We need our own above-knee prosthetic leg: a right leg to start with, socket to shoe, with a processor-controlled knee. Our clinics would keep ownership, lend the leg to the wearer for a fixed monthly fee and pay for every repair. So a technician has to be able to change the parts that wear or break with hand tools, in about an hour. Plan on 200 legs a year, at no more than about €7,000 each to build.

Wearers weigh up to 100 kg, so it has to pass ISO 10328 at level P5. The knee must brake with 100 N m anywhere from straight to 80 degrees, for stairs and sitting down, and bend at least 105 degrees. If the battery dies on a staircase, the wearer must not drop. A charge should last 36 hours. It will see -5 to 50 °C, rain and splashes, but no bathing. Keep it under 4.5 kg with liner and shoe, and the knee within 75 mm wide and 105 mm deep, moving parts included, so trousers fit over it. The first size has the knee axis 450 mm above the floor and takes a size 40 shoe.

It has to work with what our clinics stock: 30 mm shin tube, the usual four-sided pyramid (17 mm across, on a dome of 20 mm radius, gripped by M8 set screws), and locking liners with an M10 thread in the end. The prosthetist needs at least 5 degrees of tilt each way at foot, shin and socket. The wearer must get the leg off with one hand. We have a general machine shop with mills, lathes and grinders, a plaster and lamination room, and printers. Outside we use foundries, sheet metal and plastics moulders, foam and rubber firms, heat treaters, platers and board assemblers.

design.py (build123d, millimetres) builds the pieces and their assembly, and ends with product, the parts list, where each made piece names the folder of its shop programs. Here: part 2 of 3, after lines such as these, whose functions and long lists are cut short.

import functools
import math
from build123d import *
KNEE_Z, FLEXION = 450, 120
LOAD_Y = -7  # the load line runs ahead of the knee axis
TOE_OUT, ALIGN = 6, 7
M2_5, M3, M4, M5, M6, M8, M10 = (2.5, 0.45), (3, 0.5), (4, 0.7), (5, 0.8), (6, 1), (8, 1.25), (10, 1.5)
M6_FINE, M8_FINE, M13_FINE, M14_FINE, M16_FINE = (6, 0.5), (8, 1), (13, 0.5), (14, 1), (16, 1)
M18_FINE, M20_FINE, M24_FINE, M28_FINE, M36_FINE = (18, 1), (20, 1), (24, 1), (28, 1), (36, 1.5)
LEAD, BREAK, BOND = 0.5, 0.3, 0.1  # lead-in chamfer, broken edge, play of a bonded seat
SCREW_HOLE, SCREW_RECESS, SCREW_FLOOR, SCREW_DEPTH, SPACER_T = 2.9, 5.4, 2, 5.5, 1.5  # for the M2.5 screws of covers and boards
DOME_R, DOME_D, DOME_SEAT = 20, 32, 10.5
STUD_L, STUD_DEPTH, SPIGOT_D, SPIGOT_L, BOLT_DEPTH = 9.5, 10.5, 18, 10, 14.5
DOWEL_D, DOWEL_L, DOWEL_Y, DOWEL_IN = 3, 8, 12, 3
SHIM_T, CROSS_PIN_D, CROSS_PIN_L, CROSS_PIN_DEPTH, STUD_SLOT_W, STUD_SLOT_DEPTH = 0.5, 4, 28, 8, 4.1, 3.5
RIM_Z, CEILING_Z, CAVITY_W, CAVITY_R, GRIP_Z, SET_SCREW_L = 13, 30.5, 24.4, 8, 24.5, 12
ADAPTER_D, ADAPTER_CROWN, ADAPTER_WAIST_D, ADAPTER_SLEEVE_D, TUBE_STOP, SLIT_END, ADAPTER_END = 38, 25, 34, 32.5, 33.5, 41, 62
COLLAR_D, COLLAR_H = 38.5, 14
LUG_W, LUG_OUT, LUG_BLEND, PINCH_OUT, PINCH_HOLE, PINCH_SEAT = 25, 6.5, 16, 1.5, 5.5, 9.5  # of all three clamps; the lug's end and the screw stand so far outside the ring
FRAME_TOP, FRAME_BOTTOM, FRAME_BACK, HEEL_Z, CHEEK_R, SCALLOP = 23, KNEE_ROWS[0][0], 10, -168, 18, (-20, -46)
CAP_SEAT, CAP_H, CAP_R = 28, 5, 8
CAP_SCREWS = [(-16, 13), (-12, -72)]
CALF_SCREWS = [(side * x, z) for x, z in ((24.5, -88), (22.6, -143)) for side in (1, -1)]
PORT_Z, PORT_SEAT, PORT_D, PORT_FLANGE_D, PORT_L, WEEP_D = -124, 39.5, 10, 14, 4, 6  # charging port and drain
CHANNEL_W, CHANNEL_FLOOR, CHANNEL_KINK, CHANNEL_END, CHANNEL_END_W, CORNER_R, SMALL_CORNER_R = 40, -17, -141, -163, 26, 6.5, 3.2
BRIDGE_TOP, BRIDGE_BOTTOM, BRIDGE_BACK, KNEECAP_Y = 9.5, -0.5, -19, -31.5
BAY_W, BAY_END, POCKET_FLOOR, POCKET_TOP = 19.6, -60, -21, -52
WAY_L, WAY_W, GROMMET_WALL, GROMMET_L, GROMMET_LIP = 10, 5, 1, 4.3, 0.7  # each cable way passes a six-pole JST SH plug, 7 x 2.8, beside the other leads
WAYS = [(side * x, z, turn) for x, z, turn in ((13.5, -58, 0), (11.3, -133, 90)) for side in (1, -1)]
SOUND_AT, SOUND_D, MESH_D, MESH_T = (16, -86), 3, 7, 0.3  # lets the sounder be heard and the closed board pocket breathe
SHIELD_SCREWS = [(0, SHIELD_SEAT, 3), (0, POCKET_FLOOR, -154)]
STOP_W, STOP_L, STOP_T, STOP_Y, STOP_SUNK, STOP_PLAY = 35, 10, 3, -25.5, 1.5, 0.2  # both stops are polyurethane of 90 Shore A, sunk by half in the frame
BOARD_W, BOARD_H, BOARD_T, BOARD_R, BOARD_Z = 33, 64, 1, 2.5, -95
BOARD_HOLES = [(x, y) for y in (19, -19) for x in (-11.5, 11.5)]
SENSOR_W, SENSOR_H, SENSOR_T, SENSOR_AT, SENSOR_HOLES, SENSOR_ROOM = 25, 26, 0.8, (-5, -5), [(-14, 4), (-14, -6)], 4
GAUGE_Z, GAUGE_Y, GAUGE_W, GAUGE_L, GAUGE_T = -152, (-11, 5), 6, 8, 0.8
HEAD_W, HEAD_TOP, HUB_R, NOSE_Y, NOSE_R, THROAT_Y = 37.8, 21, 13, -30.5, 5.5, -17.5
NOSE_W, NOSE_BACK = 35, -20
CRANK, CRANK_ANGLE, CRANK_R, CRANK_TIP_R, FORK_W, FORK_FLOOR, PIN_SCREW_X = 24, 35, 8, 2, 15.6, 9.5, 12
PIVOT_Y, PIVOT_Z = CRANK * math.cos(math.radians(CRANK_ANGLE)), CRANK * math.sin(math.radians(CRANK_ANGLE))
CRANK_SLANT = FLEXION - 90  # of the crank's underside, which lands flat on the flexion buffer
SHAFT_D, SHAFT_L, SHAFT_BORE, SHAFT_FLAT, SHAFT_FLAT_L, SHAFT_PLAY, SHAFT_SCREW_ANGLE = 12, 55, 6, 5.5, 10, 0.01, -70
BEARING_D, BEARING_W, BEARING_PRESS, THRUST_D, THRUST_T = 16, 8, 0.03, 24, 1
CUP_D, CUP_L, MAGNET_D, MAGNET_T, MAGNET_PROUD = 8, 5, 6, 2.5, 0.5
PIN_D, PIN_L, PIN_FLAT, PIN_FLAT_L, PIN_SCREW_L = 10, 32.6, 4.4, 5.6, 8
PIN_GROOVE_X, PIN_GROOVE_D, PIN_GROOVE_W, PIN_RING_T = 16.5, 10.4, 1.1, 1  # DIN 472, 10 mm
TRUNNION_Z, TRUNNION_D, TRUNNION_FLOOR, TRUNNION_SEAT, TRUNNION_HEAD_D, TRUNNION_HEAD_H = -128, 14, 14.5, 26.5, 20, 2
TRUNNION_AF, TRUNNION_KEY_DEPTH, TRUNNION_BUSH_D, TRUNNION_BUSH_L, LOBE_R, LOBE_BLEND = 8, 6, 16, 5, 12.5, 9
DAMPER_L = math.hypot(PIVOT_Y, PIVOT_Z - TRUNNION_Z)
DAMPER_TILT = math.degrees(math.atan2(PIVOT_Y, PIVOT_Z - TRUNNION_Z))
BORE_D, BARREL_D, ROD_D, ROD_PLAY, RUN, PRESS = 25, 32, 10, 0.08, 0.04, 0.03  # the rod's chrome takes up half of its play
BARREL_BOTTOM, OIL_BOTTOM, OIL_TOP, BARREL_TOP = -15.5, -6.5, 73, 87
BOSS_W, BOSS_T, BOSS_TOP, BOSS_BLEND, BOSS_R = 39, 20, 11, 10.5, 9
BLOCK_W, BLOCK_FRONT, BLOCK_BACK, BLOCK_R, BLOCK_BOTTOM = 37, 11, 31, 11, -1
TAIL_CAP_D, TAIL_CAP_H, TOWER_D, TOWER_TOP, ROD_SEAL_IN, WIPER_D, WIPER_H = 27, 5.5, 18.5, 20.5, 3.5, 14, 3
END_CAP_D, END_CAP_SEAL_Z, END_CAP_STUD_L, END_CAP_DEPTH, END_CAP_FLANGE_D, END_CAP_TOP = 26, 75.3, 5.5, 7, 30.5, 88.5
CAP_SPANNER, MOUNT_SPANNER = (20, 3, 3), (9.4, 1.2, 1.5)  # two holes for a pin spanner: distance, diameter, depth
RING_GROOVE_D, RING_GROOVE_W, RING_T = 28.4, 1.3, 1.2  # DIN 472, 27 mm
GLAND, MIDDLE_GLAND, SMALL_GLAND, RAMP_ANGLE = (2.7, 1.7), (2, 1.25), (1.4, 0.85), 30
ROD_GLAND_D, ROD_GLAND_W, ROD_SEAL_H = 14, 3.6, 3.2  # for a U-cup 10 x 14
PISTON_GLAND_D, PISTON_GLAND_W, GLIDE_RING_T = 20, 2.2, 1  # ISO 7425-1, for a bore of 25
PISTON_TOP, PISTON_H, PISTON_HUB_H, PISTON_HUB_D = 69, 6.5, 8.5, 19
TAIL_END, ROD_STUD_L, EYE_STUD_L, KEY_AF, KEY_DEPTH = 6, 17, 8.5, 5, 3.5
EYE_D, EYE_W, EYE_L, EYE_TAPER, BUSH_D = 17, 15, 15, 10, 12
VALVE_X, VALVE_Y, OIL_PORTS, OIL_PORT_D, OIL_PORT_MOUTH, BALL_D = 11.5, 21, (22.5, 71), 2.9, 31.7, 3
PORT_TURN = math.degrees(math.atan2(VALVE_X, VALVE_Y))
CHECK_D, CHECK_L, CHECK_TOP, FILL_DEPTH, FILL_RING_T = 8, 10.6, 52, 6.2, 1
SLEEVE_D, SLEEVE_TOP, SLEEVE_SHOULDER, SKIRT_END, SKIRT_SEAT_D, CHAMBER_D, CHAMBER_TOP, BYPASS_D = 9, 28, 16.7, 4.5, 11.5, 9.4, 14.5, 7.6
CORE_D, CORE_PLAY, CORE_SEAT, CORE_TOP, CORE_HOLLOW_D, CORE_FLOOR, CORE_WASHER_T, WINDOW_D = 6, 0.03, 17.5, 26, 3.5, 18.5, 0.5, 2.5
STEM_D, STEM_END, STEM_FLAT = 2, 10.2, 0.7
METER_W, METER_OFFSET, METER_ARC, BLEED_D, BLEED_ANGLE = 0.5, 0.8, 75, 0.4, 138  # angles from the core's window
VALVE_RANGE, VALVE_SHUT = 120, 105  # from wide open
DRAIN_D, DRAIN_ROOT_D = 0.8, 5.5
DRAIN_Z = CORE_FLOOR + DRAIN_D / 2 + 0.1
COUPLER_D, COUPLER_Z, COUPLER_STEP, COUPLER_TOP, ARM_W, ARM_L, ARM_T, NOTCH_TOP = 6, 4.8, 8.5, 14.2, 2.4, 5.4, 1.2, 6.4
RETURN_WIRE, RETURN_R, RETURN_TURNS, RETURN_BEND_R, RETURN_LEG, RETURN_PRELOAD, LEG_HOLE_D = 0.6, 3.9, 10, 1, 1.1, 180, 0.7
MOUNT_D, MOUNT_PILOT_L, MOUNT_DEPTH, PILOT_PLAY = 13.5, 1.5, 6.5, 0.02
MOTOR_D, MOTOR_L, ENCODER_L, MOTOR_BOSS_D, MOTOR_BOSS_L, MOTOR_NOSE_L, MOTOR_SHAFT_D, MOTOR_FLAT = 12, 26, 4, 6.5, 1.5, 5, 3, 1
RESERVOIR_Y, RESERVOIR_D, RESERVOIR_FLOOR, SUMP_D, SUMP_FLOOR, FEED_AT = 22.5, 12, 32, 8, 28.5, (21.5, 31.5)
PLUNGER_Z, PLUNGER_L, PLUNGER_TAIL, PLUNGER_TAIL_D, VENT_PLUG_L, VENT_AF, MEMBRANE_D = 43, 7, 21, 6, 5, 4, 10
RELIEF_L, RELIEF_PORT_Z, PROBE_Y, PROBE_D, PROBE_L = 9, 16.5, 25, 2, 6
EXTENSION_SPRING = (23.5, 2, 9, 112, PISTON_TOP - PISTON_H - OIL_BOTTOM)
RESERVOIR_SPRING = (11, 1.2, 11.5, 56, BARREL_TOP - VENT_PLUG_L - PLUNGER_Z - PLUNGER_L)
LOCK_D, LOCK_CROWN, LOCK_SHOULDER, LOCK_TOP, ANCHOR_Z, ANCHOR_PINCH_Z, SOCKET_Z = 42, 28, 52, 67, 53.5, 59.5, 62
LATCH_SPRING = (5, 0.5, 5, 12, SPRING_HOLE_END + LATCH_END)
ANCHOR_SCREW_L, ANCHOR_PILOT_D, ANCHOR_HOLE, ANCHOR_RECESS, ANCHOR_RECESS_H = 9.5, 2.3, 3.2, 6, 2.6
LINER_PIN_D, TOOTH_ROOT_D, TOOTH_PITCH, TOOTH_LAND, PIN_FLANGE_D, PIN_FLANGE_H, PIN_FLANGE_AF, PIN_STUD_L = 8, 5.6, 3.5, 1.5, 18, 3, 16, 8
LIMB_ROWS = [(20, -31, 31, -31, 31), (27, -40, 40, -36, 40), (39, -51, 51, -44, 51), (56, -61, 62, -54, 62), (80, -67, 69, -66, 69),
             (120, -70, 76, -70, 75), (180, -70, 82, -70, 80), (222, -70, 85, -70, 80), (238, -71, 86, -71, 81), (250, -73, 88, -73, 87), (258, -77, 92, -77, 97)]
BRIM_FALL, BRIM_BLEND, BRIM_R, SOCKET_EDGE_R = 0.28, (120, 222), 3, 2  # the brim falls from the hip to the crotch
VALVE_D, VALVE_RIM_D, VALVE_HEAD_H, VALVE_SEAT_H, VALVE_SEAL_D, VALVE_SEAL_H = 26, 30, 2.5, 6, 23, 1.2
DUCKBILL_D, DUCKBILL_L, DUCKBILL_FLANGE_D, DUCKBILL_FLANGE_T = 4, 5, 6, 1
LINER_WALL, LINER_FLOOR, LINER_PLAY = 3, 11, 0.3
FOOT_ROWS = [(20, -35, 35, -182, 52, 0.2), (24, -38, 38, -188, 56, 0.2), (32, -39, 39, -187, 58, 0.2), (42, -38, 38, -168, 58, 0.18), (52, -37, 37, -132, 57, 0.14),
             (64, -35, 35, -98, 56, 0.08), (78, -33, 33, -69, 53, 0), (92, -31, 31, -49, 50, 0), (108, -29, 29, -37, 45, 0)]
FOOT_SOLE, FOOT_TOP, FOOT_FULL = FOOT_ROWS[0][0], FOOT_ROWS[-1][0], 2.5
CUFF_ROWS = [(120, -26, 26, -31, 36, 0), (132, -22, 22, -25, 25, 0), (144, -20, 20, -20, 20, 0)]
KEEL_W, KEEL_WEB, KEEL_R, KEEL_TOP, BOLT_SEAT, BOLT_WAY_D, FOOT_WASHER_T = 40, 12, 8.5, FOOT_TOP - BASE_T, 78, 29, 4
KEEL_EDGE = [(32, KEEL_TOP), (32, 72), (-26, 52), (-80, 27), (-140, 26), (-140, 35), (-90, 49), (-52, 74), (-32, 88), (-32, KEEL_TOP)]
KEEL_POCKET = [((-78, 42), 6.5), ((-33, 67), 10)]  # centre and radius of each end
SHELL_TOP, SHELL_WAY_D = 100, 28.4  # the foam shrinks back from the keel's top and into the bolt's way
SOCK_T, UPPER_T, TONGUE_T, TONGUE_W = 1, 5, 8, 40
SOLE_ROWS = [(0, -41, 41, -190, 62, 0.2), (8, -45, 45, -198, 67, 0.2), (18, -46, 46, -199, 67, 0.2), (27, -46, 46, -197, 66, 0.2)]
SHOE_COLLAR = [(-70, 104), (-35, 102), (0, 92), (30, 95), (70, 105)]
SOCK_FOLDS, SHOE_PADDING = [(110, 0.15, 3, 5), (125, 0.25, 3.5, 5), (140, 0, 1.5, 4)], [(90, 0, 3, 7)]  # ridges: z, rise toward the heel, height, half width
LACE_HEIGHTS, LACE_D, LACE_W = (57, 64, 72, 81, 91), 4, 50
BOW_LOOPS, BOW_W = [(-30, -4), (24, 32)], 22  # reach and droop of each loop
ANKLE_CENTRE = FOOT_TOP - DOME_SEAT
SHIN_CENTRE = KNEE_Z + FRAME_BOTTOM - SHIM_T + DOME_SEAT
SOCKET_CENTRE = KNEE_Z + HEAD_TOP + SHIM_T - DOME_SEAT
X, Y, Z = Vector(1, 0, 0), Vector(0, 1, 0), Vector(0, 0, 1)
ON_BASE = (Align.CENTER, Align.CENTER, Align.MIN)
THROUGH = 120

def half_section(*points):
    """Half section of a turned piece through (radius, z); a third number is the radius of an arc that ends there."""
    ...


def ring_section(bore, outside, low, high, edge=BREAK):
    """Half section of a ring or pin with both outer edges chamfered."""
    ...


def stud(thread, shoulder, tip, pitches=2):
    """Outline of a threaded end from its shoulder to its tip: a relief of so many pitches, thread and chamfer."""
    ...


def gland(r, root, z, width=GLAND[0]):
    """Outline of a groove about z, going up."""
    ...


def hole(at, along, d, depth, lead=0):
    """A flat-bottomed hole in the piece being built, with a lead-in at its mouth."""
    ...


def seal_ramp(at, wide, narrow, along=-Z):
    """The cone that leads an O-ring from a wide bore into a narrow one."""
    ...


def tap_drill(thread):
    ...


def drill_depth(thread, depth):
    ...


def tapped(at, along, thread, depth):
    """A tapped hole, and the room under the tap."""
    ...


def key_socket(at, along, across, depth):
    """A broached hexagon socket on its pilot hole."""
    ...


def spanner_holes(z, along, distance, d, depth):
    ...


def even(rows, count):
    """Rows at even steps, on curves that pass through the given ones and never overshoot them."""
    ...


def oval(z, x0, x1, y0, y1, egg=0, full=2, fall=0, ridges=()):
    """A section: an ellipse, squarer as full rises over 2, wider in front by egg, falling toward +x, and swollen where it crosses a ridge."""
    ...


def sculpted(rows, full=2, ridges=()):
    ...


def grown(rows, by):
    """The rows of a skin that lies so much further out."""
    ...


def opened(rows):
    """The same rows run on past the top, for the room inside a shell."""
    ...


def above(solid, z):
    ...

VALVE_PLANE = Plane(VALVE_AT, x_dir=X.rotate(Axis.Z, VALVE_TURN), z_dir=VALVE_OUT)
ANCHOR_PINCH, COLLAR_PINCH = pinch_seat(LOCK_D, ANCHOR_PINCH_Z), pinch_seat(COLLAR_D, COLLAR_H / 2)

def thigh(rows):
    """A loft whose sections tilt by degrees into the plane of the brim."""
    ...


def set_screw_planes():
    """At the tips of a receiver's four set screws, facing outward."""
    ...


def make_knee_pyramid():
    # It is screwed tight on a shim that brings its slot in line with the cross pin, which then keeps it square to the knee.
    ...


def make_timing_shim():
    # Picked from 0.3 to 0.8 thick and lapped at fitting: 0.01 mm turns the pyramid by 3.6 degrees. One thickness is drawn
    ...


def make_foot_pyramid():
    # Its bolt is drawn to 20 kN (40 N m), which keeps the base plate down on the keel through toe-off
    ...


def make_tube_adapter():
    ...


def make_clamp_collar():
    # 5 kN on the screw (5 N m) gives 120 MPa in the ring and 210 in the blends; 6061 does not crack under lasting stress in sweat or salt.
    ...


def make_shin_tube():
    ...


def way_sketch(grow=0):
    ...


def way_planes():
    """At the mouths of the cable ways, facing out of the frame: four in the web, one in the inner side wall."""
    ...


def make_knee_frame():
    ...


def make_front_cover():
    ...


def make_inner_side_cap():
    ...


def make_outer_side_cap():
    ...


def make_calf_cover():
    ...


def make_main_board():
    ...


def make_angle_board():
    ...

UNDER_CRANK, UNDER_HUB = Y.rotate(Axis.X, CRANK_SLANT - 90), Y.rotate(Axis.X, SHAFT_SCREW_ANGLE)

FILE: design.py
def head_sketch():
    """The head from the side: the nose that lands on the extension stop, the hub, and the crank that works the damper."""
    nose, chin = BRIDGE_TOP - STOP_SUNK + STOP_T, Vector(-HUB_R, 0).rotate(Axis.Z, 20)
    root, tip = (Vector(reach, -HUB_R).rotate(Axis.Z, CRANK_SLANT) for reach in (0, CRANK + CRANK_R))
    shoulder = Vector(CRANK + CRANK_R, CRANK_R).rotate(Axis.Z, CRANK_SLANT)
    with BuildSketch() as outline:
        with BuildLine():
            Polyline(root, tip, shoulder, (FORK_FLOOR, HEAD_TOP), (NOSE_Y, HEAD_TOP), (NOSE_Y, nose), (THROAT_Y, nose), chin)
            RadiusArc(chin, root, -HUB_R)
        make_face()
        for corner, radius in (((THROAT_Y, nose), SMALL_CORNER_R), ((NOSE_Y, HEAD_TOP), NOSE_R), (shoulder, CRANK_R), (tip, CRANK_TIP_R)):
            fillet(outline.vertices().sort_by_distance(corner)[0], radius)
    return outline.sketch


def nose_relief_sketch():
    """The nose is narrowed, so that it lands on the pad alone and not on the corners of the frame."""
    with BuildSketch() as relief:
        with Locations((NOSE_BACK, BRIDGE_TOP)):
            Rectangle(2 * CRANK_R, 2 * HEAD_TOP, align=(Align.MAX, Align.CENTER))
    return relief.sketch


def make_knee_head():
    with BuildPart() as head:
        extrude(Plane.YZ * head_sketch(), HEAD_W / 2, both=True)
        with Locations((0, FORK_FLOOR, 0)):
            Box(FORK_W, THROUGH, THROUGH, align=(Align.CENTER, Align.MIN, Align.CENTER), mode=Mode.SUBTRACT)
        for side in (1, -1):
            extrude(Plane.YZ.offset(side * NOSE_W / 2) * nose_relief_sketch(), HEAD_W, dir=X * side, mode=Mode.SUBTRACT)
            hole((side * HEAD_W / 2, 0, 0), X * -side, SHAFT_D, HEAD_W, LEAD)
            hole((side * HEAD_W / 2, PIVOT_Y, PIVOT_Z), X * -side, PIN_D, HEAD_W, BREAK)
            hole((side * PIN_GROOVE_X, PIVOT_Y, PIVOT_Z), X * side, PIN_GROOVE_D, PIN_GROOVE_W)
        tapped((0, LOAD_Y, HEAD_TOP), -Z, M18_FINE, STUD_DEPTH)
        hole((-HEAD_W / 2, LOAD_Y, HEAD_TOP - CROSS_PIN_DEPTH), X, CROSS_PIN_D - 0.02, HEAD_W)
        hole((0, 0, 0), UNDER_HUB, M6[0], 2 * HUB_R)
        hole((PIN_SCREW_X, PIVOT_Y, PIVOT_Z), UNDER_CRANK, M5[0], CRANK)
    return head.part


def make_knee_shaft():
    with BuildPart() as shaft:
        revolve(ring_section(SHAFT_BORE, SHAFT_D - SHAFT_PLAY, -SHAFT_L / 2, SHAFT_L / 2, LEAD), Axis.Z)
        hole((0, 0, SHAFT_L / 2), -Z, CUP_D, CUP_L)
        with Locations((0, SHAFT_FLAT, 0)):
            Box(SHAFT_D, SHAFT_D, SHAFT_FLAT_L, align=(Align.CENTER, Align.MIN, Align.CENTER), mode=Mode.SUBTRACT)
    return shaft.part


def make_damper_pin():
    # A set screw in its sunk flat stops it turning and seats it on the loaded side of its bore; a circlip stands at each end.
    with BuildPart() as pin:
        revolve(ring_section(0, PIN_D - SHAFT_PLAY, -PIN_L / 2, PIN_L / 2), Axis.Z)
        with Locations((0, PIN_FLAT, PIN_SCREW_X)):
            Box(PIN_D, PIN_D, PIN_FLAT_L, align=(Align.CENTER, Align.MIN, Align.CENTER), mode=Mode.SUBTRACT)
    return pin.part


def make_thrust_washer():
    return washer(SHAFT_D + 0.3, THRUST_D, THRUST_T)


def make_magnet_cup():
    with BuildPart() as cup:
        revolve(ring_section(0, CUP_D - BOND, -CUP_L, 0), Axis.Z)
        hole((0, 0, 0), -Z, MAGNET_D + BOND, MAGNET_T - MAGNET_PROUD)
    return cup.part


# ---------------------------------------------------------------- Damper
def cylinder_sketch():
    """A section of the barrel with the valve block behind it."""
    half = [tuple(Vector(BARREL_D / 2, 0).rotate(Axis.Z, -12))[:2], (BLOCK_W / 2, BLOCK_FRONT), (BLOCK_W / 2, BLOCK_BACK)]
    with BuildSketch() as section:
        Circle(BARREL_D / 2)
        Polygon(*half, *[(-x, y) for x, y in reversed(half)], align=None)
        fillet(section.vertices().group_by(Axis.Y)[-1], BLOCK_R)
    return section.sketch


def boss_sketch(block):
    """A section of the barrel with its trunnion bosses, and with or without the foot of the valve block."""
    with BuildSketch() as section:
        Circle(BARREL_D / 2)
        Rectangle(BOSS_W, BOSS_T)
        if block:
            Rectangle(BOSS_W, BLOCK_BACK, align=(Align.CENTER, Align.MIN))
        fillet(section.vertices().filter_by_position(Axis.X, -BARREL_D / 2, BARREL_D / 2), BOSS_BLEND)
        if block:
            fillet(section.vertices().group_by(Axis.Y)[-1], BOSS_R)
    return section.sketch


def oil_ways():
    """The cross drillings, each shut by a ball: mouth, way in, length. Four ports, the reservoir's feed, the relief valve's port."""
    outs = [Y.rotate(Axis.Z, -side * PORT_TURN) for side in (1, -1)]
    return [*((out * OIL_PORT_MOUTH + Z * z, -out, OIL_PORT_MOUTH - ROD_D) for out in outs for z in OIL_PORTS),
            (Vector(BLOCK_W / 2, *FEED_AT), -X, BLOCK_W / 2), (Vector(0, BLOCK_BACK, RELIEF_PORT_Z), -Y, BLOCK_BACK - ROD_D)]


def make_damper_cylinder():
    with BuildPart() as cylinder:
        with Locations((0, 0, BARREL_BOTTOM)):
            Cylinder(BARREL_D / 2, -BOSS_T / 2 - BARREL_BOTTOM, align=ON_BASE)
        for low, high, section in ((-BOSS_T / 2, BLOCK_BOTTOM, boss_sketch(False)), (BLOCK_BOTTOM, BOSS_TOP, boss_sketch(True)), (BOSS_TOP, BARREL_TOP, cylinder_sketch())):
            extrude(Plane.XY.offset(low) * section, high - low)
        hole((0, 0, OIL_BOTTOM), Z, BORE_D, OIL_TOP - OIL_BOTTOM)
        hole((0, 0, PISTON_TOP), Z, END_CAP_D, BARREL_TOP)  # the piston's seal goes in past the ports without touching them
        seal_ramp((0, 0, PISTON_TOP), END_CAP_D, BORE_D)
        tapped((0, 0, BARREL_TOP), -Z, M28_FINE, END_CAP_DEPTH)
        seal_ramp((0, 0, BARREL_TOP - drill_depth(M28_FINE, END_CAP_DEPTH)), tap_drill(M28_FINE), END_CAP_D)
        hole((0, 0, BARREL_BOTTOM), Z, TAIL_CAP_D, OIL_BOTTOM - BARREL_BOTTOM, LEAD)
        hole((0, 0, OIL_BOTTOM - TAIL_CAP_H), -Z, RING_GROOVE_D, RING_GROOVE_W)
        for side in (1, -1):
            gallery = Vector(side * VALVE_X, VALVE_Y, BLOCK_BOTTOM)
            hole((side * BOSS_W / 2, 0, 0), X * -side, TRUNNION_BUSH_D, BOSS_W / 2 - TRUNNION_FLOOR, BREAK)
            hole(gallery, Z, MOUNT_D, MOUNT_PILOT_L + LEAD)
            tapped(gallery, Z, M13_FINE, MOUNT_DEPTH)
            seal_ramp(gallery + Z * drill_depth(M13_FINE, MOUNT_DEPTH), tap_drill(M13_FINE), SKIRT_SEAT_D, Z)
            hole(gallery, Z, SKIRT_SEAT_D, SLEEVE_SHOULDER + MIDDLE_GLAND[0] - BLOCK_BOTTOM)
            for d, end in ((SLEEVE_D, SLEEVE_TOP), (CHECK_D + 0.2, CHECK_TOP - CHECK_L), (CHECK_D, CHECK_TOP), (tap_drill(M4), BARREL_TOP)):
                hole(gallery, Z, d, end - BLOCK_BOTTOM)
            hole((side * VALVE_X, VALVE_Y, BARREL_TOP), -Z, M4[0], FILL_DEPTH)
        # The reservoir is fed from the flexion gallery, between throttle and check valve, where the pressure is low. Half full at 20 C,
        # it takes the oil's growth up to 85 C and has 0.8 ml in hand at -5 C. The relief valve lets the lower chamber blow off into its sump.
        tapped((0, RESERVOIR_Y, BARREL_TOP), -Z, M14_FINE, VENT_PLUG_L + 1.5)
        seal_ramp((0, RESERVOIR_Y, BARREL_TOP - drill_depth(M14_FINE, VENT_PLUG_L + 1.5)), tap_drill(M14_FINE), RESERVOIR_D)
        for d, floor in ((RESERVOIR_D, RESERVOIR_FLOOR), (SUMP_D, SUMP_FLOOR)):
            hole((0, RESERVOIR_Y, BARREL_TOP), -Z, d, BARREL_TOP - floor)
        tapped((0, RESERVOIR_Y, SUMP_FLOOR), -Z, M6, RELIEF_L + 1.5)
        for mouth, way, length in oil_ways():
            hole(mouth - way, way, OIL_PORT_D, length + 1)
        hole((0, PROBE_Y, BLOCK_BOTTOM), Z, PROBE_D + BOND, PROBE_L)
    return cylinder.part


def cap_rim(d, low, seal):
    """Outline of the rim of a cap in a bore of d, going up as far as its O-ring groove."""
    r = (d - RUN) / 2
    return [(r - 0.1, low), (r, low + 0.1), *gland(r, d / 2 - GLAND[1], seal)]


CAP_SEALS = (OIL_BOTTOM - TAIL_CAP_H / 2, END_CAP_SEAL_Z)
ROD_SEALS, WIPERS = (TOWER_TOP - ROD_SEAL_IN, END_CAP_TOP - WIPER_H - ROD_SEAL_IN), (TAIL_END + 1, END_CAP_TOP - WIPER_H)


def make_end_cap():
    # Its flange covers the barrel's mouth and stands proud, so that water runs off; thread sealant keeps it from the bare thread.
    bore, wiper, flange, end = ROD_D / 2, WIPER_D / 2, END_CAP_FLANGE_D / 2, BARREL_TOP - END_CAP_STUD_L
    with BuildPart() as cap:
        revolve(half_section((bore, OIL_TOP), *cap_rim(END_CAP_D, OIL_TOP, CAP_SEALS[1]), ((END_CAP_D - RUN) / 2, end), *reversed(stud(M28_FINE, BARREL_TOP, end, 1.5)),
                             (flange, BARREL_TOP), (flange, END_CAP_TOP - LEAD), (flange - LEAD, END_CAP_TOP), (wiper, END_CAP_TOP), (wiper, WIPERS[1]), (bore, WIPERS[1]),
                             *reversed(gland(bore, ROD_GLAND_D / 2, ROD_SEALS[1], ROD_GLAND_W))), Axis.Z)
        spanner_holes(END_CAP_TOP, -Z, *CAP_SPANNER)
    return cap.part


def make_tail_cap():
    # Its tower stands inside the extension spring and carries the seal, so that the tail rod can be short.
    bore, wiper, tower, low = ROD_D / 2, WIPER_D / 2, TOWER_D / 2, OIL_BOTTOM - TAIL_CAP_H
    with BuildPart() as cap:
        revolve(half_section((wiper + BREAK, low), *cap_rim(TAIL_CAP_D, low, CAP_SEALS[0]), ((TAIL_CAP_D - RUN) / 2, OIL_BOTTOM), (tower, OIL_BOTTOM), (tower, TOWER_TOP - 1),
                             (tower - 1, TOWER_TOP), (bore, TOWER_TOP), *reversed(gland(bore, ROD_GLAND_D / 2, ROD_SEALS[0], ROD_GLAND_W)), (bore, WIPERS[0] + WIPER_H),
                             (wiper, WIPERS[0] + WIPER_H), (wiper, WIPERS[0]), (wiper + BREAK, WIPERS[0] - 1)), Axis.Z)
    return cap.part


def make_piston():
    r, bore, hub = (BORE_D - 2 * RUN) / 2, M6[0] / 2 + 0.01, PISTON_HUB_D / 2
    with BuildPart() as piston:
        revolve(half_section((bore, -PISTON_HUB_H), (hub - LEAD, -PISTON_HUB_H), (hub, LEAD - PISTON_HUB_H), (hub, -PISTON_H), (r - BREAK, -PISTON_H), (r, BREAK - PISTON_H),
                             *gland(r, PISTON_GLAND_D / 2, -PISTON_H / 2, PISTON_GLAND_W), (r, -BREAK), (r - BREAK, 0), (bore, 0)), Axis.Z)
    return piston.part


ROD_L, TAIL_L = DAMPER_L - EYE_L - PISTON_TOP, PISTON_TOP - PISTON_HUB_H - TAIL_END


def make_piston_rod():
    r, pin = (ROD_D - ROD_PLAY) / 2, M6[0] / 2
    with BuildPart() as rod:
        revolve(half_section((0, -ROD_STUD_L), (pin - 0.7, -ROD_STUD_L), (pin, 0.7 - ROD_STUD_L), (pin, 0), (r, 0), (r, ROD_L - 1), (r - BREAK, ROD_L),
                             *stud(M8_FINE, ROD_L, ROD_L + EYE_STUD_L), (0, ROD_L + EYE_STUD_L)), Axis.Z)
    return rod.part


def make_tail_rod():
    with BuildPart() as rod:
        revolve(ring_section(0, ROD_D - ROD_PLAY, 0, TAIL_L, LEAD), Axis.Z)
        tapped((0, 0, TAIL_L), -Z, M6, ROD_STUD_L - PISTON_HUB_H + 2)
        key_socket((0, 0, 0), Z, KEY_AF, KEY_DEPTH)
    return rod.part


def eye_sketch():
    cheek = Vector(EYE_D / 2, 0).rotate(Axis.Z, -EYE_TAPER)
    foot = cheek.X - (EYE_L + cheek.Y) * math.tan(math.radians(EYE_TAPER))
    with BuildSketch() as outline:
        with BuildLine():
            Polyline((-cheek.X, cheek.Y), (-foot, -EYE_L), (foot, -EYE_L), cheek)
            ThreePointArc(cheek, (0, EYE_D / 2), (-cheek.X, cheek.Y))
        make_face()
    return outline.sketch


def make_rod_eye():
    with BuildPart() as eye:
        extrude(eye_sketch(), EYE_W / 2, both=True)
        hole((0, 0, EYE_W / 2), -Z, BUSH_D, EYE_W, BREAK)
        hole((0, -EYE_L, 0), Y, M8_FINE[0], EYE_L)
    return eye.part


def make_trunnion_pin():
    # Both threads are tapped in one pass through the frame. Drawn to 40 N m, the flange stays down under twice the prying of the damper at its relief pressure.
    r, head = (TRUNNION_D - SHAFT_PLAY) / 2, TRUNNION_HEAD_D / 2
    shoulder, tip = CHANNEL_W / 2 - TRUNNION_SEAT, TRUNNION_FLOOR + BREAK - TRUNNION_SEAT
    with BuildPart() as pin:
        revolve(half_section((0, TRUNNION_HEAD_H), (head - LEAD, TRUNNION_HEAD_H), (head, TRUNNION_HEAD_H - LEAD), (head, 0), *stud(M16_FINE, 0, shoulder, 1.5),
                             (r, shoulder), (r, tip + BREAK), (r - BREAK, tip), (0, tip)), Axis.Z)
        key_socket((0, 0, TRUNNION_HEAD_H), -Z, TRUNNION_AF, TRUNNION_KEY_DEPTH)
    return pin.part


LEG_R = math.hypot(RETURN_R, RETURN_BEND_R)
LEG_AT = (-Y * LEG_R).rotate(Axis.Z, -VALVE_RANGE / 2)  # opposite the middle of the notch


def notch_sketch():
    """The room that the coupler's arm sweeps in the sleeve's skirt; its two sides are the valve's stops."""
    middle = Y.rotate(Axis.Z, -VALVE_RANGE / 2)
    apex = middle * (-ARM_W / 2 / math.sin(math.radians(VALVE_RANGE / 2)))
    with BuildSketch() as notch:
        Polygon(apex, *[apex + way * SKIRT_SEAT_D for way in (Y.rotate(Axis.Z, -VALVE_RANGE), middle, Y)], align=None)
    return notch.sketch


def make_valve_sleeve():
    # The groove leads the oil round to both windows, so that it does not push the core sideways. The motor mount clamps it against the step in its gallery.
    r, skirt, stem, seal = (SLEEVE_D + PRESS) / 2, SKIRT_SEAT_D / 2 - RUN, STEM_D / 2 + 0.05, STEM_D / 2 + SMALL_GLAND[1]
    seat = CORE_SEAT - CORE_WASHER_T
    with BuildPart() as sleeve:
        revolve(half_section((CHAMBER_D / 2, SKIRT_END), (skirt, SKIRT_END), (skirt, SLEEVE_SHOULDER), (r, SLEEVE_SHOULDER), *gland(r, BYPASS_D / 2, OIL_PORTS[0], OIL_PORT_D + BREAK),
                             (r, SLEEVE_TOP - LEAD), (r - 0.1, SLEEVE_TOP), (CORE_D / 2, SLEEVE_TOP), (CORE_D / 2, seat), (seal, seat), (seal, seat - SMALL_GLAND[0]),
                             (stem, seat - SMALL_GLAND[0]), (stem, CHAMBER_TOP), (CHAMBER_D / 2, CHAMBER_TOP)), Axis.Z)
        hole((0, SLEEVE_D, OIL_PORTS[0]), -Y, WINDOW_D, 2 * SLEEVE_D)
        extrude(notch_sketch(), NOTCH_TOP, mode=Mode.SUBTRACT)
        hole(LEG_AT + Z * CHAMBER_TOP, Z, LEG_HOLE_D, RETURN_LEG + BREAK)
    return sleeve.part


def meter_sketch():
    """A metering groove, which runs out along +x: its floor is an arc off the core's centre, so it deepens toward the window."""
    with BuildSketch() as groove:
        Polygon((0, 0), Vector(CORE_D, 0).rotate(Axis.Z, -METER_ARC), Vector(CORE_D, 0), align=None)
        with Locations((METER_OFFSET, 0)):
            Circle(CORE_D / 2 - METER_OFFSET, mode=Mode.SUBTRACT)
    return groove.sketch


def make_valve_core():
    # From wide open: the windows pass the oil of the swing up to 45 degrees, the two grooves meter stance from 50 to 100, and at 105 it is shut.
    # On the far stop only the bleed hole is open, which yields at 60 degrees a second under 60 N m. The drained ring groove keeps the pressure from under the shoulder.
    r, stem = (CORE_D - CORE_PLAY) / 2, STEM_D / 2
    with BuildPart() as core:
        revolve(half_section((0, STEM_END), (stem - BREAK, STEM_END), (stem, STEM_END + BREAK), (stem, CORE_SEAT), (r, CORE_SEAT), *gland(r, DRAIN_ROOT_D / 2, DRAIN_Z, DRAIN_D + BREAK),
                             (r, CORE_TOP - 0.1), (r - 0.1, CORE_TOP), (0, CORE_TOP)), Axis.Z)
        hole((0, 0, CORE_FLOOR), Z, CORE_HOLLOW_D, CORE_TOP)
        hole((0, CORE_D, OIL_PORTS[0]), -Y, WINDOW_D, 2 * CORE_D)
        for window in (90, 270):
            extrude(Plane.XY.offset(OIL_PORTS[0]) * meter_sketch().rotate(Axis.Z, window + METER_ARC), METER_W / 2, both=True, mode=Mode.SUBTRACT)
        hole((0, 0, OIL_PORTS[0]), Y.rotate(Axis.Z, BLEED_ANGLE), BLEED_D, CORE_D)
        hole((0, 0, DRAIN_Z), -Y, DRAIN_D, CORE_D)
        with Locations((0, -STEM_FLAT, CHAMBER_TOP)):
            Box(CORE_D, CORE_D, CHAMBER_TOP, align=(Align.CENTER, Align.MAX, Align.MAX), mode=Mode.SUBTRACT)
    return core.part


def d_bore_sketch(d, flat):
    with BuildSketch() as bore:
        Circle((d + RUN) / 2)
        with Locations((0, -flat - RUN / 2)):
            Rectangle(2 * d, d, align=(Align.CENTER, Align.MAX), mode=Mode.SUBTRACT)
    return bore.sketch


def arm_sketch():
    with BuildSketch() as arm:
        Circle(COUPLER_D / 2)
        Rectangle(ARM_W, ARM_L, align=(Align.CENTER, Align.MIN))
        fillet(arm.vertices().filter_by_position(Axis.Y, 1, COUPLER_D / 2), 1.6)
    return arm.sketch


def make_valve_coupler():
    # Bonded on the core. The return spring pulls at its arm, and so keeps the motor's flat and gears on one flank: there is no lost motion.
    with BuildPart() as coupler:
        extrude(Plane.XY.offset(COUPLER_Z) * arm_sketch(), ARM_T)
        with Locations((0, 0, COUPLER_Z)):
            Cylinder(COUPLER_D / 2, COUPLER_TOP - COUPLER_Z, align=ON_BASE)
        extrude(d_bore_sketch(MOTOR_SHAFT_D, MOTOR_FLAT), COUPLER_STEP, mode=Mode.SUBTRACT)
        extrude(d_bore_sketch(STEM_D, STEM_FLAT), COUPLER_TOP, mode=Mode.SUBTRACT)
        hole((0, LEG_R, COUPLER_Z), Z, LEG_HOLE_D, ARM_T)
    return coupler.part


COIL_Z, COIL_TOP = COUPLER_Z + ARM_T + RETURN_BEND_R, CHAMBER_TOP - RETURN_BEND_R
LEG_LEAD = math.degrees(math.atan2(RETURN_BEND_R, RETURN_R))
COIL_ANGLE = 360 * RETURN_TURNS + 180 - VALVE_RANGE / 2 - 2 * LEG_LEAD


def return_spring(hand):
    """A torsion spring whose coils start on +x, with an upright leg at each end; hand is 1 for right and -1 for left. It gives 16 N mm at rest and 27 wound up; gears and seal take about 5."""
    with BuildPart() as spring:
        with Locations((0, 0, (COIL_Z + COIL_TOP) / 2)):
            Cylinder(RETURN_R + RETURN_WIRE / 2 + 0.02, COIL_TOP - COIL_Z + RETURN_WIRE + 0.04)
        Hole(RETURN_R - RETURN_WIRE / 2 - 0.02, CHAMBER_TOP)
        for z, way, turn in ((COIL_Z, -1, 0), (COIL_TOP, 1, hand * COIL_ANGLE)):
            start, along = Vector(RETURN_R, 0, z).rotate(Axis.Z, turn), (Y * way * hand).rotate(Axis.Z, turn)
            with BuildLine():
                bend = TangentArc(start, start + (along + Z * way) * RETURN_BEND_R, tangent=along)
                Line(bend @ 1, bend @ 1 + Z * way * RETURN_LEG)
            with BuildSketch(Plane(start, z_dir=along)):
                Circle(RETURN_WIRE / 2)
            sweep()
    return spring.part


def make_closing_spring():
    return return_spring(-1)


def make_opening_spring():
    return return_spring(1)


def make_motor_mount():
    # Its thread takes the oil's 1.6 kN on the sleeve. Its pilot sits in a seat that is bored with the sleeve's, and centres the motor on the core within 0.03.
    r = (MOUNT_D - PILOT_PLAY) / 2
    shoulder = BLOCK_BOTTOM + MOUNT_PILOT_L
    with BuildPart() as mount:
        revolve(half_section((0, BLOCK_BOTTOM), (r, BLOCK_BOTTOM), (r, shoulder - BREAK), (r - BREAK, shoulder), *stud(M13_FINE, shoulder, SKIRT_END), (0, SKIRT_END)), Axis.Z)
        Hole(M6_FINE[0] / 2)
        hole((0, 0, BLOCK_BOTTOM), Z, MOTOR_BOSS_D, MOTOR_BOSS_L + BREAK)
        spanner_holes(BLOCK_BOTTOM, Z, *MOUNT_SPANNER)
    return mount.part


def make_reservoir_plunger():
    # For filling, an M3 screw through the plug's vent holds it half way up; it comes out once the gallery plugs are in.
    r, pin, end = (RESERVOIR_D - 2 * RUN) / 2, PLUNGER_TAIL_D / 2, PLUNGER_L + PLUNGER_TAIL
    with BuildPart() as plunger:
        revolve(half_section((0, 0), (r - BREAK, 0), (r, BREAK), *gland(r, RESERVOIR_D / 2 - MIDDLE_GLAND[1], PLUNGER_L / 2, MIDDLE_GLAND[0]),
                             (r, PLUNGER_L - BREAK), (r - BREAK, PLUNGER_L), (pin, PLUNGER_L), (pin, end), (0, end)), Axis.Z)
        tapped((0, 0, end), -Z, M3, SCREW_DEPTH)
    return plunger.part


def make_reservoir_plug():
    with BuildPart() as plug:
        revolve(ring_section(0, M14_FINE[0], -VENT_PLUG_L, 0, 0.7), Axis.Z)
        key_socket((0, 0, 0), -Z, VENT_AF, VENT_PLUG_L)  # it also vents the spring's room
    return plug.part


def coil_spring(outside, wire, coils, free, fitted):
    return washer(outside - 2 * wire, outside, fitted)


def make_extension_spring():
    return coil_spring(*EXTENSION_SPRING)


def make_reservoir_spring():
    return coil_spring(*RESERVOIR_SPRING)


def make_latch_spring():
    return coil_spring(*LATCH_SPRING)

# ---------------------------------------------------------------- Foot
def keel_sketch():
    with BuildSketch() as outline:
        Polygon(*reversed(KEEL_EDGE), align=None)
        fillet([outline.vertices().sort_by_distance(KEEL_EDGE[k])[0] for k in (2, 3, 6, 7)], 8 * KEEL_R)
        fillet([outline.vertices().sort_by_distance(KEEL_EDGE[k])[0] for k in (1, 8)], 2 * KEEL_R)
        fillet(outline.vertices().group_by(Axis.X)[0], 4)
    return outline.sketch


def keel_pocket_sketch():
    """The pocket in each side of the keel, which leaves it two flanges and a web."""
    (toe, toe_r), (ankle, ankle_r) = ((Vector(at), r) for at, r in KEEL_POCKET)
    way, lean = (ankle - toe).normalized(), math.degrees(math.asin((ankle_r - toe_r) / (ankle - toe).length))
    upper, lower = (way.rotate(Axis.Z, side * (90 + lean)) for side in (1, -1))
    with BuildSketch() as pocket:
        with BuildLine():
            front = ThreePointArc(toe + upper * toe_r, toe - way * toe_r, toe + lower * toe_r)
            back = ThreePointArc(ankle + lower * ankle_r, ankle + way * ankle_r, ankle + upper * ankle_r)
            Line(front @ 1, back @ 0)
            Line(back @ 1, front @ 0)
        make_face()
    return pocket.sketch


def keel_blank():
    with BuildPart() as blank:
        extrude(Plane.YZ * keel_sketch(), KEEL_W / 2, both=True)
        for side in (1, -1):
            extrude(Plane.YZ.offset(side * KEEL_WEB / 2) * keel_pocket_sketch(), KEEL_W, dir=X * side, mode=Mode.SUBTRACT)
    return blank.part


def make_keel():
    with BuildPart() as keel:
        add(keel_blank())
        hole((0, 0, KEEL_TOP), -Z, SPIGOT_D, SPIGOT_L + LEAD, LEAD)
        hole((0, 0, KEEL_TOP), -Z, 11, KEEL_TOP)
        hole((0, 0, BOLT_SEAT), -Z, BOLT_WAY_D, BOLT_SEAT)
        hole((0, DOWEL_Y, KEEL_TOP), -Z, DOWEL_D - 0.05, DOWEL_L - DOWEL_IN)
    return keel.part


def make_foot_shell():
    # Foam moulded over the keel; the depth of it under the heel is the heel cushion.
    with BuildPart() as shell:
        add(sculpted(FOOT_ROWS, FOOT_FULL))
        split(bisect_by=Plane.XY.offset(SHELL_TOP), keep=Keep.BOTTOM)
        add(keel_blank(), mode=Mode.SUBTRACT)
        hole((0, 0, BOLT_SEAT), -Z, SHELL_WAY_D, BOLT_SEAT)
    return shell.part


# ---------------------------------------------------------------- Bought parts
def round_foot(rows, by, floor, ridges=()):
    """A skin so far outside the foot, with its flat sole at floor."""
    first, *rest = grown(rows, by)
    return sculpted([(floor, *first[1:]), *rest], FOOT_FULL, ridges)


def make_sock():
    with BuildPart() as sock:
        add(round_foot(FOOT_ROWS + CUFF_ROWS, SOCK_T + 0.4, FOOT_SOLE - SOCK_T, SOCK_FOLDS))
        add(round_foot(opened(FOOT_ROWS + CUFF_ROWS), 0.3, FOOT_SOLE), mode=Mode.SUBTRACT)
    return sock.part


def on_instep(z, x, by):
    """The point at that height and x on the front of a skin round the foot."""
    _, _, half, toe, heel, egg = min(even(grown(FOOT_ROWS, by), 200), key=lambda row: abs(row[0] - z))
    return Vector(x, (toe + heel) / 2 - (heel - toe) / 2 * (1 - abs(x / half / (1 + 0.8 * egg)) ** FOOT_FULL) ** (1 / FOOT_FULL), z)


def make_shoe():
    knot = on_instep(LACE_HEIGHTS[-1] + 6, 0, TONGUE_T + LACE_D)
    with BuildPart() as tongue:
        with BuildSketch(Plane.XZ):
            with Locations((0, (LACE_HEIGHTS[0] + FOOT_TOP) / 2)):
                RectangleRounded(TONGUE_W, FOOT_TOP - LACE_HEIGHTS[0] + 4, 10)
        extrude(amount=2 * THROUGH)
        add(round_foot(FOOT_ROWS + CUFF_ROWS, TONGUE_T, FOOT_SOLE - TONGUE_T), mode=Mode.INTERSECT)
    with BuildPart() as shoe:
        add(round_foot(FOOT_ROWS, UPPER_T, FOOT_SOLE - UPPER_T, SHOE_PADDING))
        with BuildSketch(Plane.YZ):
            with BuildLine():
                Spline(*SHOE_COLLAR)
                Polyline(SHOE_COLLAR[-1], (SHOE_COLLAR[-1][0], THROUGH), (SHOE_COLLAR[0][0], THROUGH), SHOE_COLLAR[0])
            make_face()
        extrude(amount=THROUGH, both=True, mode=Mode.SUBTRACT)
        add(Solid.make_loft([oval(*row, full=FOOT_FULL) for row in SOLE_ROWS]))
        add(tongue.part)
        with BuildSketch(Plane((0, FOOT_ROWS[-2][4] + UPPER_T + 2, 98), x_dir=X, z_dir=Y.rotate(Axis.X, -10))):  # heel tab
            RectangleRounded(16, 32, 6)
        extrude(amount=2.5, both=True)
        for z in LACE_HEIGHTS:
            crown = on_instep(z + 4, 0, TONGUE_T + 3)
            with BuildLine():
                lace = ThreePointArc(on_instep(z - 5, -LACE_W / 2, UPPER_T), crown, on_instep(z - 5, LACE_W / 2, UPPER_T))
            with BuildSketch(Plane(lace @ 0, z_dir=lace % 0)):
                Circle(LACE_D / 2)
            sweep()
        with Locations(knot):
            Sphere(6)
        for reach, droop in BOW_LOOPS:
            with BuildSketch(Plane(Location(knot, (15, droop, 0)))):
                with Locations((reach, 0)):
                    Ellipse(abs(reach), BOW_W / 2)
                    Ellipse(abs(reach) - LACE_D, BOW_W / 2 - LACE_D, mode=Mode.SUBTRACT)
            extrude(amount=LACE_D / 2, both=True)
        add(round_foot(FOOT_ROWS + CUFF_ROWS, SOCK_T + 0.5, FOOT_SOLE - SOCK_T), mode=Mode.SUBTRACT)
    return shoe.part


def make_liner():
    # It lies on the anchor and on the whole wall, up to the brim
    rows = [(z, x0 + LINER_PLAY, x1 - LINER_PLAY, y0 + LINER_PLAY, y1 - LINER_PLAY) for z, x0, x1, y0, y1 in LIMB_ROWS]
    low, top = rows[0][0], rows[-2][0] - BRIM_R
    with BuildPart() as liner:
        add(thigh(rows))
        add(above(thigh(grown(rows, -LINER_WALL)), low + LINER_FLOOR), mode=Mode.SUBTRACT)
        split(bisect_by=Plane((0, 0, top), z_dir=(BRIM_FALL, 0, 1)), keep=Keep.BOTTOM)
        hole((0, 0, low), Z, M10[0], PIN_STUD_L + 1)
    return liner.part


def washer(bore, outside, thickness):
    with BuildPart() as ring:
        Cylinder(outside / 2, thickness, align=ON_BASE)
        Hole(bore / 2)
    return ring.part


def dowel(d, length, edge):
    with BuildPart() as pin:
        revolve(ring_section(0, d, 0, length, edge), Axis.Z)
    return pin.part


def o_ring(bore, cord):
    with BuildPart() as ring:
        Torus((bore + cord) / 2, cord / 2)
    return ring.part


def screw(d, length, key, *head):
    """A screw with the given outline of its head, from the shank outward and up; without one, a set screw."""
    r, tip = d / 2, min(0.12 * d, 0.6)
    head = head or [(r, 0)]
    top = head[-1][1]
    with BuildPart() as piece:
        revolve(half_section((0, -length), (r - tip, -length), (r, tip - length), *head, (0, top)), Axis.Z)
        with BuildSketch(Plane.XY.offset(top)):
            RegularPolygon(key / 2, 6, major_radius=False)
        extrude(amount=-0.55 * top or -0.39 * length, mode=Mode.SUBTRACT)
    return piece.part


def cap_screw(d, length, head_d, key):
    return screw(d, length, key, (d / 2, 0), (head_d / 2, 0), (head_d / 2, 0.9 * d), (head_d / 2 - 0.08 * d, d))


def make_anchor_screw():
    with BuildPart() as piece:
        revolve(half_section((0, -ANCHOR_SCREW_L), (0.3, -ANCHOR_SCREW_L), (1.45, 2.3 - ANCHOR_SCREW_L), (1.45, 0), (2.75, 0), (2.75, 1.4), (1.8, 2.4), (0, 2.4)), Axis.Z)
        with BuildSketch(Plane.XY.offset(2.4)):
            for turn in (0, 90):
                Rectangle(3, 0.6, rotation=turn)
        extrude(amount=-1.3, mode=Mode.SUBTRACT)
    return piece.part


def make_sealing_ball():
    with BuildPart() as ball:
        Sphere(BALL_D / 2)
    return ball.part


def make_needle_bearing():
    with BuildPart() as bearing:
        revolve(ring_section(SHAFT_D + 0.02, BEARING_D, 0, BEARING_W, LEAD), Axis.Z)
    return bearing.part


def lined_bush(bore, outside, length):
    with BuildPart() as bush:
        revolve(ring_section(bore + 0.02, outside + PRESS, 0, length), Axis.Z)
    return bush.part


def make_check_valve():
    with BuildPart() as valve:
        revolve(ring_section(CHECK_D / 2, CHECK_D + PRESS, -CHECK_L / 2, CHECK_L / 2), Axis.Z)
    return valve.part


def make_relief_valve():
    head = SUMP_D / 2 - BREAK
    return screw(M6[0], RELIEF_L, 3, (M6[0] / 2, 0), (head, 0), (head, 1))


def make_rod_seal():
    # Its lips, on top, face the oil.
    bore, r, top, flare = ROD_D / 2, ROD_GLAND_D / 2, ROD_SEAL_H / 2, 0.3
    with BuildPart() as seal:
        revolve(half_section((bore, -top), (r, -top), (r, 0), (r + flare, top - flare), (r - flare, top), ((bore + r) / 2, 0), (bore + flare, top), (bore - flare, top - flare),
                             (bore, 0)), Axis.Z)
    return seal.part


def make_rod_wiper():
    r, lip = (WIPER_D + BOND) / 2, (ROD_D - BREAK) / 2
    with BuildPart() as wiper:
        revolve(half_section((lip + 1, 0), (r, 0), (r, WIPER_H - 1), (lip + LEAD, WIPER_H), (lip, WIPER_H)), Axis.Z)
    return wiper.part


def make_lead_grommet():
    # It is slit, and goes round the leads once their plugs are through. The slit closes in the way
    with BuildPart() as grommet:
        extrude(way_sketch(BOND), -GROMMET_L)
        extrude(way_sketch(GROMMET_LIP), GROMMET_LIP)
        extrude(way_sketch(-GROMMET_WALL), GROMMET_L, both=True, mode=Mode.SUBTRACT)
    return grommet.part


def make_duckbill_valve():
    r, flange = DUCKBILL_D / 2, DUCKBILL_FLANGE_D / 2
    with BuildPart() as valve:
        revolve(half_section((r - LEAD, 0), (flange, 0), (flange, DUCKBILL_FLANGE_T), (r, DUCKBILL_FLANGE_T), (r, DUCKBILL_L / 2), (BREAK, DUCKBILL_L), (0, DUCKBILL_L),
                             (0, DUCKBILL_L - LEAD), (r - LEAD, DUCKBILL_L / 2)), Axis.Z)
    return valve.part


def circlip(groove, thickness, width, eye):
    """A circlip for a bore, as it lies in its groove: widest at its back, with an eye at each end."""
    r = groove / 2
    with BuildPart() as ring:
        with BuildSketch():
            Circle(r)
            with Locations((0, -0.2 * width)):
                Circle(r - 0.8 * width, mode=Mode.SUBTRACT)
            Rectangle(3 * eye, groove, align=(Align.CENTER, Align.MAX), mode=Mode.SUBTRACT)
            with Locations(*[(side * 2.2 * eye, -math.sqrt((r - width) ** 2 - (2.2 * eye) ** 2)) for side in (1, -1)]):
                Circle(eye)
                Circle(eye / 2, mode=Mode.SUBTRACT)
        extrude(amount=thickness)
    return ring.part


def make_valve_motor():
    # It is screwed home by its nose, turned back until its lead faces forward, and held by thread lock.
    with BuildPart() as motor:
        revolve(ring_section(0, MOTOR_D, -MOTOR_L, 0), Axis.Z)
        Cylinder((MOTOR_BOSS_D - PILOT_PLAY) / 2, MOTOR_BOSS_L, align=ON_BASE)
        Cylinder(M6_FINE[0] / 2, MOTOR_NOSE_L, align=ON_BASE)
        hole((0, 0, -4), Z, MOTOR_SHAFT_D + 0.06, MOTOR_L)
    return motor.part


def make_valve_motor_shaft():
    with BuildPart() as shaft:
        revolve(ring_section(0, MOTOR_SHAFT_D, -4, COUPLER_STEP - BREAK - BLOCK_BOTTOM), Axis.Z)
        with Locations((0, -MOTOR_FLAT, MOTOR_NOSE_L)):
            Box(MOTOR_SHAFT_D, MOTOR_SHAFT_D, COUPLER_STEP, align=(Align.CENTER, Align.MAX, Align.MIN), mode=Mode.SUBTRACT)
    return shaft.part


def make_strain_gauge():
    with BuildPart() as gauge:
        Box(GAUGE_W, GAUGE_L, GAUGE_T, align=ON_BASE)
    return gauge.part


def make_charging_port():
    r, flange = PORT_D / 2, PORT_FLANGE_D / 2
    with BuildPart() as port:
        revolve(half_section((0, -PORT_L), (r, -PORT_L), (r, 0), (flange, 0), (flange, 1.5), (flange - LEAD, 2), (r - 1, 2), (r - 1, 1), (1, 1), (1, 1.5), (0, 1.5)), Axis.Z)
    return port.part


# ---------------------------------------------------------------- Places
FOOT = Rot(Z=-TOE_OUT)
ANKLE = FOOT * Pos(Z=ANKLE_CENTRE)
SHIN = Location((0, 0, SHIN_CENTRE), (0, 180, 0))
COLLARS = [ANKLE * Location((0, 0, ADAPTER_END), (0, 180, 0)), SHIN * Pos(Z=ADAPTER_END - COLLAR_H)]
KNEE = Pos(Z=KNEE_Z)
DAMPER = KNEE * Location((0, 0, TRUNNION_Z), (-DAMPER_TILT, 0, 0))
GALLERIES = [DAMPER * Pos(side * VALVE_X, VALVE_Y) for side in (1, -1)]  # flexion, extension
VALVES = [place * Rot(Z=-side * PORT_TURN) for place, side in zip(GALLERIES, (1, -1))]
CORES = [place * Rot(Z=rest) for place, rest in zip(VALVES, (-VALVE_RANGE, 0))]  # as their springs leave them: flexion on the bleed hole, extension wide open
RESERVOIR = DAMPER * Pos(0, RESERVOIR_Y)
LOCK = Pos(0, LOAD_Y, SOCKET_CENTRE)
SOCKET = LOCK * Pos(Z=SOCKET_Z)
AIR_VALVE = SOCKET * VALVE_PLANE.location * Pos(Z=-VALVE_HEAD_H)
SET_SCREWS = [receiver * plane.location * Pos(Z=SET_SCREW_L) for receiver in (ANKLE, SHIN, LOCK) for plane in set_screw_planes()]
BOARD_FACE = POCKET_FLOOR - SPACER_T - BOARD_T
# JST SH sockets of the main board: x, and the upper or lower edge; the oil probe's stands upright
SOCKETS = {"angle": (9.8, 1), "cell": (2.2, 1), "vibrator": (-4.4, 1), "charger": (-10.6, 1), "flexion": (9.9, -1), "gauge": (0, -1), "extension": (-9.9, -1)}
PROBE_SOCKET = (-12.7, -12.4)


def facing(way, *at):
    """A place whose z points along the given way."""
    return Plane(at, x_dir=Y if way.X else X, z_dir=way).location


def point(place, *at):
    return [round(v, 4) for v in (place * Pos(*at or (0, 0, 0))).position]


def direction(place, way):
    return [round(v, 6) for v in (place * Pos(way)).position - place.position]


def copies(piece, *numbers):
    return [f"{piece}-{n}" for n in numbers]


def put(what, way, travel, **more):
    return {"put": [what] if isinstance(what, str) else what, "from": list(way), "travel": travel, **more}


def group(name, first, *steps):
    return {"group": name, "steps": [{"put": [first] if isinstance(first, str) else first}, *steps]}


def thread(size, male, start, end):
    start, end = ([0, 0, at] if isinstance(at, (int, float)) else list(at) for at in (start, end))
    return {"male": male, "d": size[0], "pitch": size[1], "from": start, "to": end}


def made(material, finish, *names, **more):
    return {name: {"folder": name.lower().replace(" ", "_"), "material": material, "finish": finish, **more} for name in names}


def lead(d, start, *way):
    """A cable from its start through points of the knee and further stations."""
    return {"d": d, "finish": "black rubber", "through": [start, *(at if isinstance(at, list) else ["shin", point(KNEE, *at)] for at in way)]}


def grommet(n, dx=0, dz=0):
    """The stations of a lead that passes the web forward."""
    x, z, _ = WAYS[n - 1]
    return [["shin", point(KNEE, x + dx, y, z + dz), [0, -1, 0]] for y in (CHANNEL_FLOOR, POCKET_FLOOR)]


def plug(socket, pin=0):
    x, edge = SOCKETS[socket]
    return ["shin", point(KNEE, x + pin, BOARD_FACE - 1.5, BOARD_Z + edge * (BOARD_H / 2 - 1)), [0, 0, -edge]]


def gauge_place(side, y):
    """On a side wall of the channel, below the trunnions, where the whole load of the shin passes."""
    lean = (CHANNEL_W - CHANNEL_END_W) / 2 / (CHANNEL_KINK - CHANNEL_END)
    return KNEE * facing(Vector(-side, 0, lean), side * (CHANNEL_END_W / 2 + lean * (GAUGE_Z - CHANNEL_END)), y, GAUGE_Z)


def alignment(name, on, moves, centre, first):
    """A pyramid in its receiver: it tilts both ways once the four set screws are backed out."""
    receiver = on if name == "shin alignment" else moves
    screws = [{"name": f"set screw {n}", "type": "screw", "on": receiver, "moves": f"set screw {n}", "at": point(SET_SCREWS[n - 1]), "axis": direction(SET_SCREWS[n - 1], Z),
               "pitch": M8[1], "range": [0, 1260]} for n in range(first, first + 4)]
    pyramid_copy = {1: "Foot pyramid-1", 5: "Knee pyramid-1", 9: "Knee pyramid-2"}[first]
    return [{"name": name, "type": "ball", "on": on, "moves": moves, "at": point(centre), "axis": [0, 0, 1], "range": {"tilt": [-ALIGN, ALIGN], "lean": [-ALIGN, ALIGN], "turn": [-ALIGN, ALIGN]},
             "after": {joint["name"]: 1260 for joint in screws}, "holds_by": [f"Alignment screw-{first}", pyramid_copy]}, *screws]


if __name__ == "__main__":
    knee_pyramid, tube_adapter, clamp_collar = make_knee_pyramid(), make_tube_adapter(), make_clamp_collar()
    needle_bearing, thrust_washer, trunnion_pin = make_needle_bearing(), make_thrust_washer(), make_trunnion_pin()
    trunnion_bush, pin_circlip = lined_bush(TRUNNION_D, TRUNNION_BUSH_D, TRUNNION_BUSH_L), circlip(PIN_GROOVE_D, PIN_RING_T, 1.6, 1)
    motor_mount, sealing_ball, check_valve, rod_wiper = make_motor_mount(), make_sealing_ball(), make_check_valve(), make_rod_wiper()
    valve_sleeve, valve_core, valve_coupler = make_valve_sleeve(), make_valve_core(), make_valve_coupler()
    valve_motor, valve_motor_shaft, sealing_ring = make_valve_motor(), make_valve_motor_shaft(), washer(4.2, 7.9, FILL_RING_T)
    timing_shim, cross_pin = make_timing_shim(), dowel(CROSS_PIN_D, CROSS_PIN_L, 0.4)
    strain_gauge, lead_grommet = make_strain_gauge(), make_lead_grommet()
    rod_seal, middle_seal, stem_seal = make_rod_seal(), o_ring(9, 1.5), o_ring(2, 1)
    spacer, core_washer = washer(2.7, 5, SPACER_T), washer(STEM_D + 0.1, CORE_D - 0.2, CORE_WASHER_T)
    alignment_screw, gallery_plug = screw(8, SET_SCREW_L, 4), screw(4, 6, 2.5, (2, 0), (3.8, 0), (3.8, 0.33), (3.45, 0.88), (1.55, 2.2))
    pinch_screw, anchor_screw = cap_screw(5, LUG_W, 8.5, 4), make_anchor_screw()
    button_screw = screw(2.5, 6, 1.5, (1.25, 0), (2.35, 0), (2.35, 0.2), (2.15, 0.56), (0.95, 1.4))
    board_posts, sensor_posts = [facing(-Y, x, POCKET_FLOOR, BOARD_Z + z) for x, z in BOARD_HOLES], [facing(X, CAP_SEAT, *at) for at in SENSOR_HOLES]
    cover_posts = ([facing(-Y, *at) for at in SHIELD_SCREWS] + [facing(Y, x, FRAME_BACK, z) for x, z in CALF_SCREWS]
                   + [facing(X * side, side * CAP_SEAT, *at) for side in (1, -1) for at in CAP_SCREWS])

    assembly = Compound(children=[
        FOOT * make_shoe(),  # Shoe-1
        FOOT * make_sock(),  # Sock-1
        FOOT * make_foot_shell(),  # Foot shell-1
        FOOT * make_keel(),  # Keel-1
        ANKLE * make_foot_pyramid(),  # Foot pyramid-1
        FOOT * Pos(0, DOWEL_Y, KEEL_TOP + DOWEL_IN - DOWEL_L) * dowel(DOWEL_D, DOWEL_L, 0.3),  # Foot dowel-1
        FOOT * Pos(Z=BOLT_SEAT - FOOT_WASHER_T) * washer(10.5, 28, FOOT_WASHER_T),  # Foot washer-1
        FOOT * Location((0, 0, BOLT_SEAT - FOOT_WASHER_T), (180, 0, 0)) * cap_screw(10, 30, 16, 8),  # Foot bolt-1
        *[place * tube_adapter for place in (ANKLE, SHIN)],  # Tube adapter
        *[place * clamp_collar for place in COLLARS],  # Clamp collar
        *[place * facing(X, *seat) * pinch_screw for place, seat in zip((*COLLARS, LOCK), (COLLAR_PINCH, COLLAR_PINCH, ANCHOR_PINCH))],  # Pinch screw
        Pos(Z=ANKLE_CENTRE + TUBE_STOP) * make_shin_tube(),  # Shin tube-1
        *[place * alignment_screw for place in SET_SCREWS],  # Alignment screw
        *[place * knee_pyramid for place in (SHIN, LOCK)],  # Knee pyramid
        *[place * Pos(Z=DOME_SEAT - SHIM_T) * timing_shim for place in (SHIN, LOCK)],  # Timing shim
        *[place * facing(X, -CROSS_PIN_L / 2, 0, DOME_SEAT - SHIM_T - CROSS_PIN_DEPTH) * cross_pin for place in (SHIN, LOCK)],  # Cross pin
        KNEE * make_knee_frame(),  # Knee frame-1
        KNEE * make_front_cover(),  # Front cover-1
        KNEE * make_calf_cover(),  # Calf cover-1
        KNEE * Pos(X=CAP_SEAT) * make_inner_side_cap(),  # Inner side cap-1
        KNEE * Pos(X=-CAP_SEAT) * make_outer_side_cap(),  # Outer side cap-1
        *[KNEE * post * Pos(Z=SCREW_FLOOR) * button_screw for post in cover_posts],  # Cover screw
        KNEE * facing(Y, 0, PORT_SEAT, PORT_Z) * make_charging_port(),  # Charging port-1
        KNEE * facing(-Y, 0, POCKET_FLOOR - SPACER_T, BOARD_Z) * make_main_board(),  # Main board-1
        KNEE * facing(-X, CAP_SEAT + SPACER_T + SENSOR_T, 0, 0) * Rot(Z=180) * make_angle_board(),  # Angle board-1
        *[KNEE * post * spacer for post in board_posts],  # Board spacer
        *[KNEE * post * spacer for post in sensor_posts],  # Sensor spacer
        *[KNEE * post * Pos(Z=z) * button_screw for posts, z in ((board_posts, SPACER_T + BOARD_T), (sensor_posts, SPACER_T + SENSOR_T)) for post in posts],  # Board screw
        *[KNEE * plane.location * lead_grommet for plane in way_planes()],  # Lead grommet
        KNEE * facing(Y, SOUND_AT[0], CHANNEL_FLOOR, SOUND_AT[1]) * dowel(MESH_D, MESH_T, 0.05),  # Sound vent-1
